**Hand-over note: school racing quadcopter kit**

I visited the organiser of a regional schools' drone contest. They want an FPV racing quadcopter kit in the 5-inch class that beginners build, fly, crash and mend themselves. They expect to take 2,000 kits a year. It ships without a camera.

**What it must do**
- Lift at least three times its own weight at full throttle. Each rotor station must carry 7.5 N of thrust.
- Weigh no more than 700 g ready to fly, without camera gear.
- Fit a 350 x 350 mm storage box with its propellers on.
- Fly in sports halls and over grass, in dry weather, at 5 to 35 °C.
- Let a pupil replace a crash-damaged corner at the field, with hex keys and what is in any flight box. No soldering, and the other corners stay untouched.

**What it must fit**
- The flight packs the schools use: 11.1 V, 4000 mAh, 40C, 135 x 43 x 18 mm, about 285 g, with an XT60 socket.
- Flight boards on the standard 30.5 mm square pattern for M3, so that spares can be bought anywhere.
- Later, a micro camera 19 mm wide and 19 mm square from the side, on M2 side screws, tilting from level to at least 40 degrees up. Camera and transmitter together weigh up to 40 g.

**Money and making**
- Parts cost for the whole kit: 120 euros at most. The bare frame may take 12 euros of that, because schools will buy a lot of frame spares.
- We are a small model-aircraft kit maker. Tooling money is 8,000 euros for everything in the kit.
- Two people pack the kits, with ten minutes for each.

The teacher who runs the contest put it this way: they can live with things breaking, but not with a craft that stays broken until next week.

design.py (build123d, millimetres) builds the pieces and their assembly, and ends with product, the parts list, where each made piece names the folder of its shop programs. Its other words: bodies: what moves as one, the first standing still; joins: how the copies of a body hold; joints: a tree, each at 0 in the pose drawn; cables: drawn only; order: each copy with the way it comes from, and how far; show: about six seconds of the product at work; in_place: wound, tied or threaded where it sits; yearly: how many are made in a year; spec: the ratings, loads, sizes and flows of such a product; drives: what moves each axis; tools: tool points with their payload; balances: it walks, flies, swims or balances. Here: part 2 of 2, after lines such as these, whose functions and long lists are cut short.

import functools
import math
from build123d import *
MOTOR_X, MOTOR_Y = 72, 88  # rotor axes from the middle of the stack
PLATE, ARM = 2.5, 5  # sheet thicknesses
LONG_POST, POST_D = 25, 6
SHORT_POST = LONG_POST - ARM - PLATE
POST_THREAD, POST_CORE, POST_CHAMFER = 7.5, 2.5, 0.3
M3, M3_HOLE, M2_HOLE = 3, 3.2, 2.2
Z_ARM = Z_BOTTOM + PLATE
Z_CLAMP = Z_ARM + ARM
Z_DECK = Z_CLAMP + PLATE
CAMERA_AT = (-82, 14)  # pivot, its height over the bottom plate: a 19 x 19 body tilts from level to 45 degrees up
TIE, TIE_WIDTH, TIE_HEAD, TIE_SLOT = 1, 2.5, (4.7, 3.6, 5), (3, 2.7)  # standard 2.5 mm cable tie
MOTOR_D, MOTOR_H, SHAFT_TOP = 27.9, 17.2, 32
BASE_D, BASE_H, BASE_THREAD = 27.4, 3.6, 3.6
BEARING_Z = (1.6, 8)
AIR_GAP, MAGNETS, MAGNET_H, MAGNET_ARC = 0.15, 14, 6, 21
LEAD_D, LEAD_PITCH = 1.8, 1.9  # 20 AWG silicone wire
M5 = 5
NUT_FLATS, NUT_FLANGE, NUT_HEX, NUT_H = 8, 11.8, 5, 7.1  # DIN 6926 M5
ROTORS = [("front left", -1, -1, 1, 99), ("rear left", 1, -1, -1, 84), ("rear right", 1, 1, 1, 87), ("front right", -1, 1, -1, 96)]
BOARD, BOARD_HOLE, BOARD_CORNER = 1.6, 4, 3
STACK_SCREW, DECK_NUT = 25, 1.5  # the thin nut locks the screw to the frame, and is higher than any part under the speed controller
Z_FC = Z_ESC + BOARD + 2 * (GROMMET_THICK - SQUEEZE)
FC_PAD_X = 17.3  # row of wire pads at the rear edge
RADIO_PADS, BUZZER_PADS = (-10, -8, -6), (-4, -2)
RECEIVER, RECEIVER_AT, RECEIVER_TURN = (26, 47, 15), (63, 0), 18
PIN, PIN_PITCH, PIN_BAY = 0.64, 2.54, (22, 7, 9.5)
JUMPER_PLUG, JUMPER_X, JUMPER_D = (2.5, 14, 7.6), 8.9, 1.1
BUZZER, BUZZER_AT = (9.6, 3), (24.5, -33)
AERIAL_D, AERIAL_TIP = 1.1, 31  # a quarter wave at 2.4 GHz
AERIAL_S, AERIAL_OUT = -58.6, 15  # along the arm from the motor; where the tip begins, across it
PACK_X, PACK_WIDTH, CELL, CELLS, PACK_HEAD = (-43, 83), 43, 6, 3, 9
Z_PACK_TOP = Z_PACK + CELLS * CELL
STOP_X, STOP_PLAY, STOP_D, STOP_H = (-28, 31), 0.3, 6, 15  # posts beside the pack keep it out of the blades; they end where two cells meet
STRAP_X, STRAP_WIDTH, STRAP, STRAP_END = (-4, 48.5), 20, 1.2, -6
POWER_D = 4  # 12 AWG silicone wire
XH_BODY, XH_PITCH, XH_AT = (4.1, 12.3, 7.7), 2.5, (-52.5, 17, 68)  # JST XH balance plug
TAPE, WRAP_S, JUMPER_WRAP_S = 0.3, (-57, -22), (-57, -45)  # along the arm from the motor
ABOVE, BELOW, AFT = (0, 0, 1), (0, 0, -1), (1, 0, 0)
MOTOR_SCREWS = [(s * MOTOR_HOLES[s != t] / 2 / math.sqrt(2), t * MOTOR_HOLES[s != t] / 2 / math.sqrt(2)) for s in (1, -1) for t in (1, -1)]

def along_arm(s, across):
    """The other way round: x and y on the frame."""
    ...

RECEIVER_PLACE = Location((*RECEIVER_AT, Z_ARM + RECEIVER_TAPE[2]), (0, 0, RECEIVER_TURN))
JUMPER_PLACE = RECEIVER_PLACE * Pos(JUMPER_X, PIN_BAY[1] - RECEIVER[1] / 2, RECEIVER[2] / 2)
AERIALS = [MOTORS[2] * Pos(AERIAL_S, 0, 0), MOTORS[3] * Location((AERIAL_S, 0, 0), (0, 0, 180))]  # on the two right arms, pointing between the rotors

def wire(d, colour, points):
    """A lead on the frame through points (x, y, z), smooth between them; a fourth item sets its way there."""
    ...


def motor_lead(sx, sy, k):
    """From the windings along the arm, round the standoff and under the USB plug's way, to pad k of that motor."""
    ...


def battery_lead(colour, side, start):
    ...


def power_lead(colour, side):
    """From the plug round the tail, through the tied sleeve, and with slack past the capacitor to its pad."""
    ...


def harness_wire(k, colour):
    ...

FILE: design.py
def jumper(k, colour):
    """From the flight controller out under the rear left arm's tape, and back to the receiver."""
    off, lie = (k - 1) * (JUMPER_D + 0.1), Z_CLAMP + LEAD_D + TAPE + JUMPER_D / 2 + 0.4
    taped = [(x, -y, lie) for x, y in (along_arm(s, -off) for s in (JUMPER_WRAP_S[0] - 1, sum(JUMPER_WRAP_S) / 2, JUMPER_WRAP_S[1]))]
    near, end = [tuple((JUMPER_PLACE * Pos(x, -JUMPER_PLUG[1] - y, (k - 1) * PIN_PITCH * f)).position) for x, y, f in ((-4, 7, 0.7), (0, 0, 1))]
    return wire(JUMPER_D, colour, [(FC_PAD_X, RADIO_PADS[k], Z_FC + BOARD + JUMPER_D / 2), (24, RADIO_PADS[k] - 0.5, Z_FC + BOARD + 0.6), (32 + off, -12 + off, 20), (38 + off, -23 + off / 2, 17.5),
                                   *taped, (56 + off / 2, -52 + off, lie + 0.6), (64, -49 + off, lie), (72, -42 + off, lie + off / 2), near, (*end, Vector(0, 1, 0).rotate(Axis.Z, RECEIVER_TURN))])


def buzzer_lead(k):
    x, y = BUZZER_AT
    return wire(0.6, "black", [(x - 1.5 - k, y + 3, Z_ARM + BUZZER[1], ABOVE), (x - 1.7 - k, y + 4.8, 10.5), (x - 2 - k, y + 10, Z_DECK + 1), (22.6 - k / 2, -15.8 + k, Z_DECK + 1.2), (24 - k, k - 13.4, 17 + k),
                               (23.5 - k, -10.5, 23.8), (21 - k / 2, BUZZER_PADS[k] - 1.5, 23.3), (FC_PAD_X, BUZZER_PADS[k], Z_FC + BOARD + 0.3)])


def aerial(side, place, run):
    root = (*(RECEIVER_PLACE * Pos(side * 6, RECEIVER[1] / 2, 10)).position, Vector(0, 1, 0).rotate(Axis.Z, RECEIVER_TURN))
    start, end = ((place * Pos(0, AERIAL_OUT + y, (TIE + AERIAL_D - ARM) / 2)).position for y in (0, AERIAL_TIP))
    return wire(AERIAL_D, "grey", [root, *run, (*start, end - start), (*end, end - start)])


REAR_AERIAL = [(*along_arm(AERIAL_S + s, across), z) for s, across, z in ((0.5, -13, 15), (0, 0, 14.2), (0, 6, 12.9), (0, 11, 9.8))]  # over its tie
FRONT_AERIAL = [(48, 24, 14.8), (43.5, 25.3, 13.6), (36, 23.4, 12.6), (26, 23, 12.4), (0, 23, 12.4), (-20, 24, 12.4), (-28, 30, 11.2), (-32, 36.5, 9.4), (-32.8, 41.3, 8.2)]  # forward under the motor leads


def copies(name, first, count=1):
    return [f"{name}-{first + k}" for k in range(count)]


def motor_fixed(i):
    return [f"Motor {n}-{i + 1}" for n in ("base", "stator", "windings")] + copies("Motor bearing outer ring", 2 * i + 1, 2)


def motor_bell(i):
    return [f"Motor {n}-{i + 1}" for n in ("cap", "flux ring", "shaft", "shim", "clip")] + copies("Motor bearing inner ring", 2 * i + 1, 2) + copies("Motor magnet", MAGNETS * i + 1, MAGNETS)


def propeller_and_nut(i):
    return [f"{n}-{i // 2 + 1}" for n in (("Propeller CCW", "Silver propeller nut"), ("Propeller CW", "Black propeller nut"))[i % 2]]


def thread(male, d, pitch, z0, z1, x=0, y=0):
    return {"male": male, "d": d, "pitch": pitch, "from": [x, y, z0], "to": [x, y, z1]}


def carbon(folder):
    return {"folder": folder, "material": "phenolic laminate", "finish": "#232326 plastic"}


def standoff(folder, length):
    return {"folder": folder, "material": "aluminium 6061-T6", "finish": "grey anodised", "threads": [thread(False, M3, 0.5, 0, POST_THREAD), thread(False, M3, 0.5, length, length - POST_THREAD)]}


def part(bought, material, finish, grams, **more):
    return {"bought": bought, "material": material, "finish": finish, "grams": grams, **more}


def put(names, way, travel):
    return {"put": names, "from": list(way), "travel": travel}


MOTOR = "brushless outrunner motor 2205, 2300 KV, 27 A, shaft M5, as CW and CCW pair"
PACK = "LiPo flight pack 3S 11.1 V 4000 mAh 40C, with XT60 socket and balance plug"
STRAPS = "hook-and-loop battery strap 20 x 250 with buckle"
PLUG = "XT60H plug with sheath, 60 A, 120 A peak"
CABLE_TIE = "cable tie 2.5 x 100, nylon, 80 N"
HEAD_X = PACK_X[0] - PACK_HEAD

product = {
    "name": "FPV racing quadcopter kit, 5 inch",
    "yearly": 2000,
    "pieces": {
        "Bottom plate": carbon("bottom_plate"),
        "Arm": carbon("arm"),
        "Clamp plate": carbon("clamp_plate"),
        "Top plate": carbon("top_plate"),
        "Camera plate": carbon("camera_plate"),
        "Long standoff": standoff("long_standoff", LONG_POST),
        "Short standoff": standoff("short_standoff", SHORT_POST),
        "Propeller CCW": {"folder": "propeller_ccw", "material": "PC", "finish": "#cc2a1e plastic"},
        "Propeller CW": {"folder": "propeller_cw", "material": "PC", "finish": "#cc2a1e plastic"},
        "Speed controller": {"folder": "speed_controller", "material": "FR4", "finish": "black plastic"},
        "Flight controller": {"folder": "flight_controller", "material": "FR4", "finish": "black plastic"},
        "Battery pad": {"folder": "battery_pad", "material": "rubber", "finish": "black rubber"},
        "Press nut": {"bought": "CLINCH M3"},  # its knurl bites into the plate
        "Short arm screw": {"bought": "ISO7380 M3x12", "finish": "blackened steel"},
        "Long arm screw": {"bought": "ISO7380 M3x16", "finish": "blackened steel"},
        "Plate screw": {"bought": "ISO7380 M3x8", "finish": "blackened steel"},
        "Top screw": {"bought": "ISO10642 M3x8", "finish": "blackened steel"},
        "Motor screw": {"bought": "ISO4762 M3x8", "finish": "blackened steel"},
        "Stack screw": {"bought": f"ISO7380 M3x{STACK_SCREW}", "finish": "blackened steel"},
        "Deck nut": {"bought": "ISO4035 M3"},
        "Stack nut": {"bought": "ISO10511 M3"},
        "Motor base": part(MOTOR, "aluminium 7075", "#8e1626 paint", 3.6, threads=[thread(False, M3, 0.5, 0, BASE_THREAD, x, y) for x, y in MOTOR_SCREWS]),
        "Motor stator": part(MOTOR, "electrical steel", "dark grey paint", 6),
        "Motor windings": part(MOTOR, "copper", "copper", 4.6),
        "Motor bearing outer ring": part(MOTOR, "bearing steel", "steel", 0.6),
        "Motor bearing inner ring": part(MOTOR, "bearing steel", "steel", 0.2),
        "Motor cap": part(MOTOR, "aluminium 7075", "black anodised", 2.2),
        "Motor flux ring": part(MOTOR, "steel", "black paint", 5.2),
        "Motor magnet": part(MOTOR, "neodymium N52, nickel plated", "nickel", 0.33),
        "Motor shaft": part(MOTOR, "hardened steel", "steel", 2.2, threads=[thread(True, M5, 0.8, MOTOR_H + 3, SHAFT_TOP)]),  # left-hand on the clockwise motors
        "Motor shim": part(MOTOR, "brass", "brass", 0.02),
        "Motor clip": part(MOTOR, "spring steel", "blackened steel", 0.1),
        "Silver propeller nut": part("flanged nylon-insert nut DIN 6926 M5, right-hand", "aluminium 7075", "aluminium", 0.7, threads=[thread(False, M5, 0.8, 0, NUT_HEX)]),
        "Black propeller nut": part("flanged nylon-insert nut DIN 6926 M5, left-hand", "aluminium 7075", "black anodised", 0.7, threads=[thread(False, M5, 0.8, 0, NUT_HEX)]),
        "Grommet": part("silicone damping grommet M3, for a 4 mm board hole", "silicone", "dark grey rubber", 0.1),
        "Harness socket": part("JST SH socket SM08B-SRSS-TB, 8 pins", "PA6", "#e8e2d2 plastic", 0.2),
        "Harness plug": part("JST SH plug SHR-08V-S-B, 8 pins", "PA6", "white plastic", 0.2),
        "Capacitor": part("low-ESR electrolytic capacitor 470 uF 25 V, 10 x 16", "aluminium", "#3a2630 plastic", 2),
        "Capacitor bed": part("neutral-cure RTV adhesive for electronics", "RTV adhesive", "white rubber", 0.1),
        "Receiver": part("radio receiver 2.4 GHz, 6 channels with serial output, 5 V 0.1 A", "ABS", "black plastic", 15),
        "Receiver tape": part("double-sided foam tape 1 mm", "foam", "black rubber", 0.2),
        "Jumper plug": part("servo plug, 3 pins at 2.54 mm", "PA6", "black plastic", 0.4),
        "Buzzer": part("magnetic buzzer 5 V 30 mA, 9.6 x 3", "PBT-GF30", "#6d7280 plastic", 0.6),
        "Wire wrap": part("PVC insulating tape, white", "PVC", "#ddd3cc plastic", 0.5, flexible=True),
        "Jumper wrap": part("PVC insulating tape, white, second turn", "PVC", "#ddd3cc plastic", 0.2, flexible=True),
        "Aerial tie": part(CABLE_TIE, "PA66", "black plastic", 0.3, flexible=True),
        "Aerial wrap": part("PVC insulating tape, white", "PVC", "#ddd3cc plastic", 0.1, flexible=True),
        "Pack stop": part("round threaded spacer M3, 6 x 15, nylon", "PA66", "black plastic", 0.4, threads=[thread(False, M3, 0.5, 0, STOP_H)]),
        "Lead tie": part(CABLE_TIE, "PA66", "black plastic", 0.2, flexible=True),
        "Lead guard": part("adhesive-lined heat-shrink sleeve 12 mm, 3:1", "polyolefin", "black plastic", 0.2, flexible=True),
        "Battery cell": part(PACK, "lithium polymer pouch", "#c9c9cc plastic", 86),  # a clear shrink sleeve binds the cells and the head
        "Battery head": part(PACK, "PVC", "#77707a plastic", 16),
        "Battery band": part(PACK, "glass-fibre tape", "#cdbfae plastic", 0.2, flexible=True),
        "Balance plug": part(PACK, "PA6", "white plastic", 1),
        "Battery socket": part(PACK, "PA6", "#f2c010 plastic", 3.4),
        "Red lead sleeve": part(PACK, "polyolefin", "#d9505c plastic", 0.1),
        "Black lead sleeve": part(PACK, "polyolefin", "#3a3438 plastic", 0.1),
        "Power plug": part(PLUG, "PA6", "black plastic", 3.4),
        "Plug sheath": part(PLUG, "PA6", "#58565a plastic", 0.8),
        "Strap": part(STRAPS, "fabric", "#29272b fabric", 4),  # without the spare length that lies doubled on it
        "Buckle": part(STRAPS, "acetal (POM)", "black plastic", 0.8),
    },
    "bodies": {"frame": [], **{f"{r[0]} rotor": motor_bell(i) + propeller_and_nut(i) for i, r in enumerate(ROTORS)}},
    "joints": [{"name": name, "type": "hinge", "on": "frame", "moves": f"{name} rotor", "at": [sx * MOTOR_X, sy * MOTOR_Y, Z_CLAMP + BEARING_Z[1]], "axis": [0, 0, 1]} for name, sx, sy, _, _ in ROTORS],
    # 4.15 mN m/A: rated at 12 A, peak at 20 A, 20,000 rpm at most under load; the motor bears 27 A in a burst
    "drives": [{"joint": r[0], "by": [f"Motor stator-{i + 1}", f"Motor flux ring-{i + 1}"], "rated": 0.05, "peak": 0.08, "speed": 120000} for i, r in enumerate(ROTORS)],
    "tools": [{"on": "Camera plate-1", "at": [CAMERA_AT[0], 0, Z_ARM + CAMERA_AT[1]], "payload_kg": 0.04}],
    "balances": True,
    "joins": [
        *[[nut, "Clamp plate-1", "press"] for nut in copies("Press nut", 1, 4)],
        ["Harness socket-1", "Speed controller-1", "solder"], ["Harness socket-2", "Flight controller-1", "solder"], ["Capacitor-1", "Speed controller-1", "solder"],
        # Plugs hold by the friction of their contacts and come out by hand
        ["Harness plug-1", "Harness socket-1", "press"], ["Harness plug-2", "Harness socket-2", "press"],
        ["Receiver tape-1", "Bottom plate-1", "glue"], ["Receiver-1", "Receiver tape-1", "glue"], ["Jumper plug-1", "Receiver-1", "press"],
        ["Buzzer-1", "Bottom plate-1", "glue"], ["Battery pad-1", "Top plate-1", "glue"],  # pad and tapes by their own adhesive
        *[[f"Wire wrap-{k}", f"Arm-{k}", "glue"] for k in (1, 2, 3, 4)], ["Jumper wrap-1", "Wire wrap-2", "glue"],
        *[[strap, held, "tie"] for strap in copies("Strap", 1, 2) for held in ("Top plate-1", f"Battery cell-{CELLS}")],  # drawn tight through the buckle and shut by hook and loop
        ["Power plug-1", "Battery socket-1", "press"],
        ["Capacitor bed-1", "Speed controller-1", "glue"], ["Capacitor-1", "Capacitor bed-1", "glue"],
        ["Lead tie-1", "Top plate-1", "tie"], ["Lead tie-1", "Lead guard-1", "tie"],
        *[join for k in (1, 2) for join in ([f"Aerial tie-{k}", f"Arm-{k + 2}", "tie"], [f"Aerial wrap-{k}", f"Aerial tie-{k}", "glue"])],  # the tape by its own adhesive
    ],
    # Rails. Pack, 9.6 to 12.6 V, 160 A: XT60 and two 12 AWG leads to the speed controller, 9 to 15 A in hover, 80 to 105 A in a burst; the capacitor lies across its pads.
    # Speed controller: 8 V 0.1 A for the gate drivers, 3.3 V from that for its processors; four bridges of 50 A, each to its motor by three 20 AWG leads.
    # Its 1 milliohm transistors lose 4 W in all at the motors' 20 A and 8 W at their 27 A; each processor cuts its channel's power when it runs hot.
    # Harness: pack voltage 1 A, two grounds and the current reading up; four throttle signals down.
    # Flight controller: 5 V 0.8 A, from a 5.4 V converter through a 3 A diode, for receiver (three jumpers), buzzer (two leads) and a camera; 9 V 0.5 A for a video transmitter;
    # 3.3 V 0.3 A from the 5 V for processor, inertial sensor, log memory and video overlay.
    # The motors have no brakes or encoders. The radio's arming switch and its failsafe stop the drives; the XT60 is the isolator.
    # A flight pack has no fuse or cut-out, which would drop the craft: the flight controller reads its voltage and sounds the buzzer at 3.5 V a cell.
    "cables": [
        *[motor_lead(sx, sy, k) for _, sx, sy, _, _ in ROTORS for k in range(3)],
        battery_lead("#d8303c", -1, [(HEAD_X + 2.6, POWER_D - PACK_WIDTH / 2, Z_PACK_TOP - 2.4, (0, 1, 0)), (HEAD_X + 2.6, -6, Z_PACK_TOP - 2.2), (HEAD_X + 3.6, 3.5, Z_PACK_TOP + 0.2),
                                     (-42.5, 13.5, 55.4), (-30, 18, 57.2), (-16, 16, 58), (1, 6, 58.8)]),
        battery_lead("black", 1, [(HEAD_X + 9, 3.5, Z_PACK_TOP + 2), (-34, 8, Z_PACK_TOP + 2.3), (-22, 12, Z_PACK_TOP + 3), (-5, 11, Z_PACK_TOP + STRAP + 2.1), (8, 9, 56)]),
        *[wire(1.3, colour, [(HEAD_X + 1.5, 14 + 1.5 * k, Z_PACK_TOP - 4.5, ABOVE), (HEAD_X + 0.8, 14 + 1.8 * k, 58), (XH_AT[0], XH_AT[1] + (k - 1.5) * XH_PITCH, XH_AT[2], ABOVE)])
          for k, colour in enumerate(("#a01828", "black", "black", "black"))],
        power_lead("#d8303c", -1), power_lead("black", 1),
        *[harness_wire(k, colour) for k, colour in enumerate(("black", "yellow", "white", "white", "white", "white", "red", "black"))],
        *[jumper(k, colour) for k, colour in enumerate(("#7a2a20", "#c02030", "#e8a860"))],
        buzzer_lead(0), buzzer_lead(1), aerial(1, AERIALS[0], REAR_AERIAL), aerial(-1, AERIALS[1], FRONT_AERIAL),
    ],
    "order": [
        # The bottom plate lies on the heads of eight screws. Each arm goes over one and is clocked against a second; all eight guide the clamp plate
        {"put": ["Bottom plate-1"]},
        put(copies("Long arm screw", 1, 4), BELOW, 22),
        put(copies("Stack screw", 1, 4), BELOW, 30),
        *[put([a], ABOVE, 30) for a in copies("Arm", 1, 4)],
        {"group": "clamp", "steps": [{"put": ["Clamp plate-1"]}, put(copies("Press nut", 1, 4), ABOVE, 8)]},
        put(["@clamp"], ABOVE, 25),
        put(copies("Deck nut", 1, 4), ABOVE, 20),
        put(copies("Short standoff", 1, 4), ABOVE, 12),
        put(copies("Short arm screw", 1, 4), BELOW, 18),
        put(copies("Long standoff", 1, 4), ABOVE, 12),
        put(copies("Plate screw", 1, 4), BELOW, 14),
        *[step for i in range(4) for step in (put(motor_fixed(i) + motor_bell(i), ABOVE, 20), put(copies("Motor screw", 4 * i + 1, 4), BELOW, 14))],
        {"group": "speed controller", "steps": [{"put": ["Speed controller-1"]}, put(["Harness socket-1"], ABOVE, 8), {"put": ["Capacitor bed-1"], "in_place": "poured"}, put(["Capacitor-1"], ABOVE, 12),
                                                put(copies("Grommet", 1, 4), ABOVE, 8), put(["Harness plug-1"], (-1, 0, 0), 8)]},
        put(["@speed controller"], ABOVE, 30),
        {"group": "flight controller", "steps": [{"put": ["Flight controller-1"]}, put(["Harness socket-2"], ABOVE, 8), put(copies("Grommet", 5, 4), BELOW, 8)]},
        put(["@flight controller"], ABOVE, 25),
        put(["Harness plug-2"], (-1, 0, 0), 8),
        put(copies("Stack nut", 1, 4), ABOVE, 12),
        put(["Receiver tape-1"], ABOVE, 30),
        put(["Receiver-1"], ABOVE, 30),
        put(["Jumper plug-1"], Vector(0, -1, 0).rotate(Axis.Z, RECEIVER_TURN), 12),
        put(["Buzzer-1"], ABOVE, 10),
        {"put": copies("Wire wrap", 1, 4), "in_place": "wound"},
        {"put": ["Jumper wrap-1"], "in_place": "wound"},
        {"put": copies("Aerial tie", 1, 2), "in_place": "tied"},
        {"put": copies("Aerial wrap", 1, 2), "in_place": "wound"},
        put(copies("Camera plate", 1, 2), ABOVE, 32),
        {"group": "top plate", "steps": [{"put": ["Top plate-1"]}, put(copies("Pack stop", 1, 4), ABOVE, 18), put(copies("Plate screw", 5, 4), BELOW, 14)]},
        put(["@top plate"], ABOVE, 15),
        put(copies("Top screw", 1, 8), ABOVE, 14),
        put(["Lead guard-1"], AFT, 30),
        {"put": ["Lead tie-1"], "in_place": "tied"},
        put(["Battery pad-1"], ABOVE, 10),
        *[step for i in range(4) for step in (put(propeller_and_nut(i)[:1], ABOVE, 20), put(propeller_and_nut(i)[1:], ABOVE, 12))],
        # The pack comes whole from its maker, and each buckle comes sewn to its strap
        {"group": "pack", "steps": [{"put": ["Battery cell-1"]}, put(["Battery cell-2"], ABOVE, 10), put(["Battery cell-3"], ABOVE, 10), {"put": ["Battery band-1"], "in_place": "wound"},
                                    put(["Battery head-1", "Balance plug-1", "Battery socket-1", "Red lead sleeve-1", "Black lead sleeve-1"], (-1, 0, 0), 12)]},
        put(["@pack"], ABOVE, 30),
        put(copies("Buckle", 1, 2), ABOVE, 25),
        {"put": copies("Strap", 1, 2), "in_place": "threaded"},
        put(["Power plug-1", "Plug sheath-1"], (1, 0, 0), 14),
    ],
    "show": [{"move": {r[0]: r[3] * 360 * n for r, n in zip(ROTORS, turns)}, "seconds": 1.2, "steady": True}
             for turns in ((1, 1, 1, 1), (4, 4, 4, 4), (6, 8, 8, 6), (8, 10, 12, 10), (12, 12, 16, 12))],
    "spec": {"grams": 660, "volts": 11.1, "mates": [["Bottom plate-1", "holes 30.5"]],
             "loads": [{"on": base, "newtons": 7.5, "way": list(ABOVE)} for base in copies("Motor base", 1, 4)]},  # full thrust
}
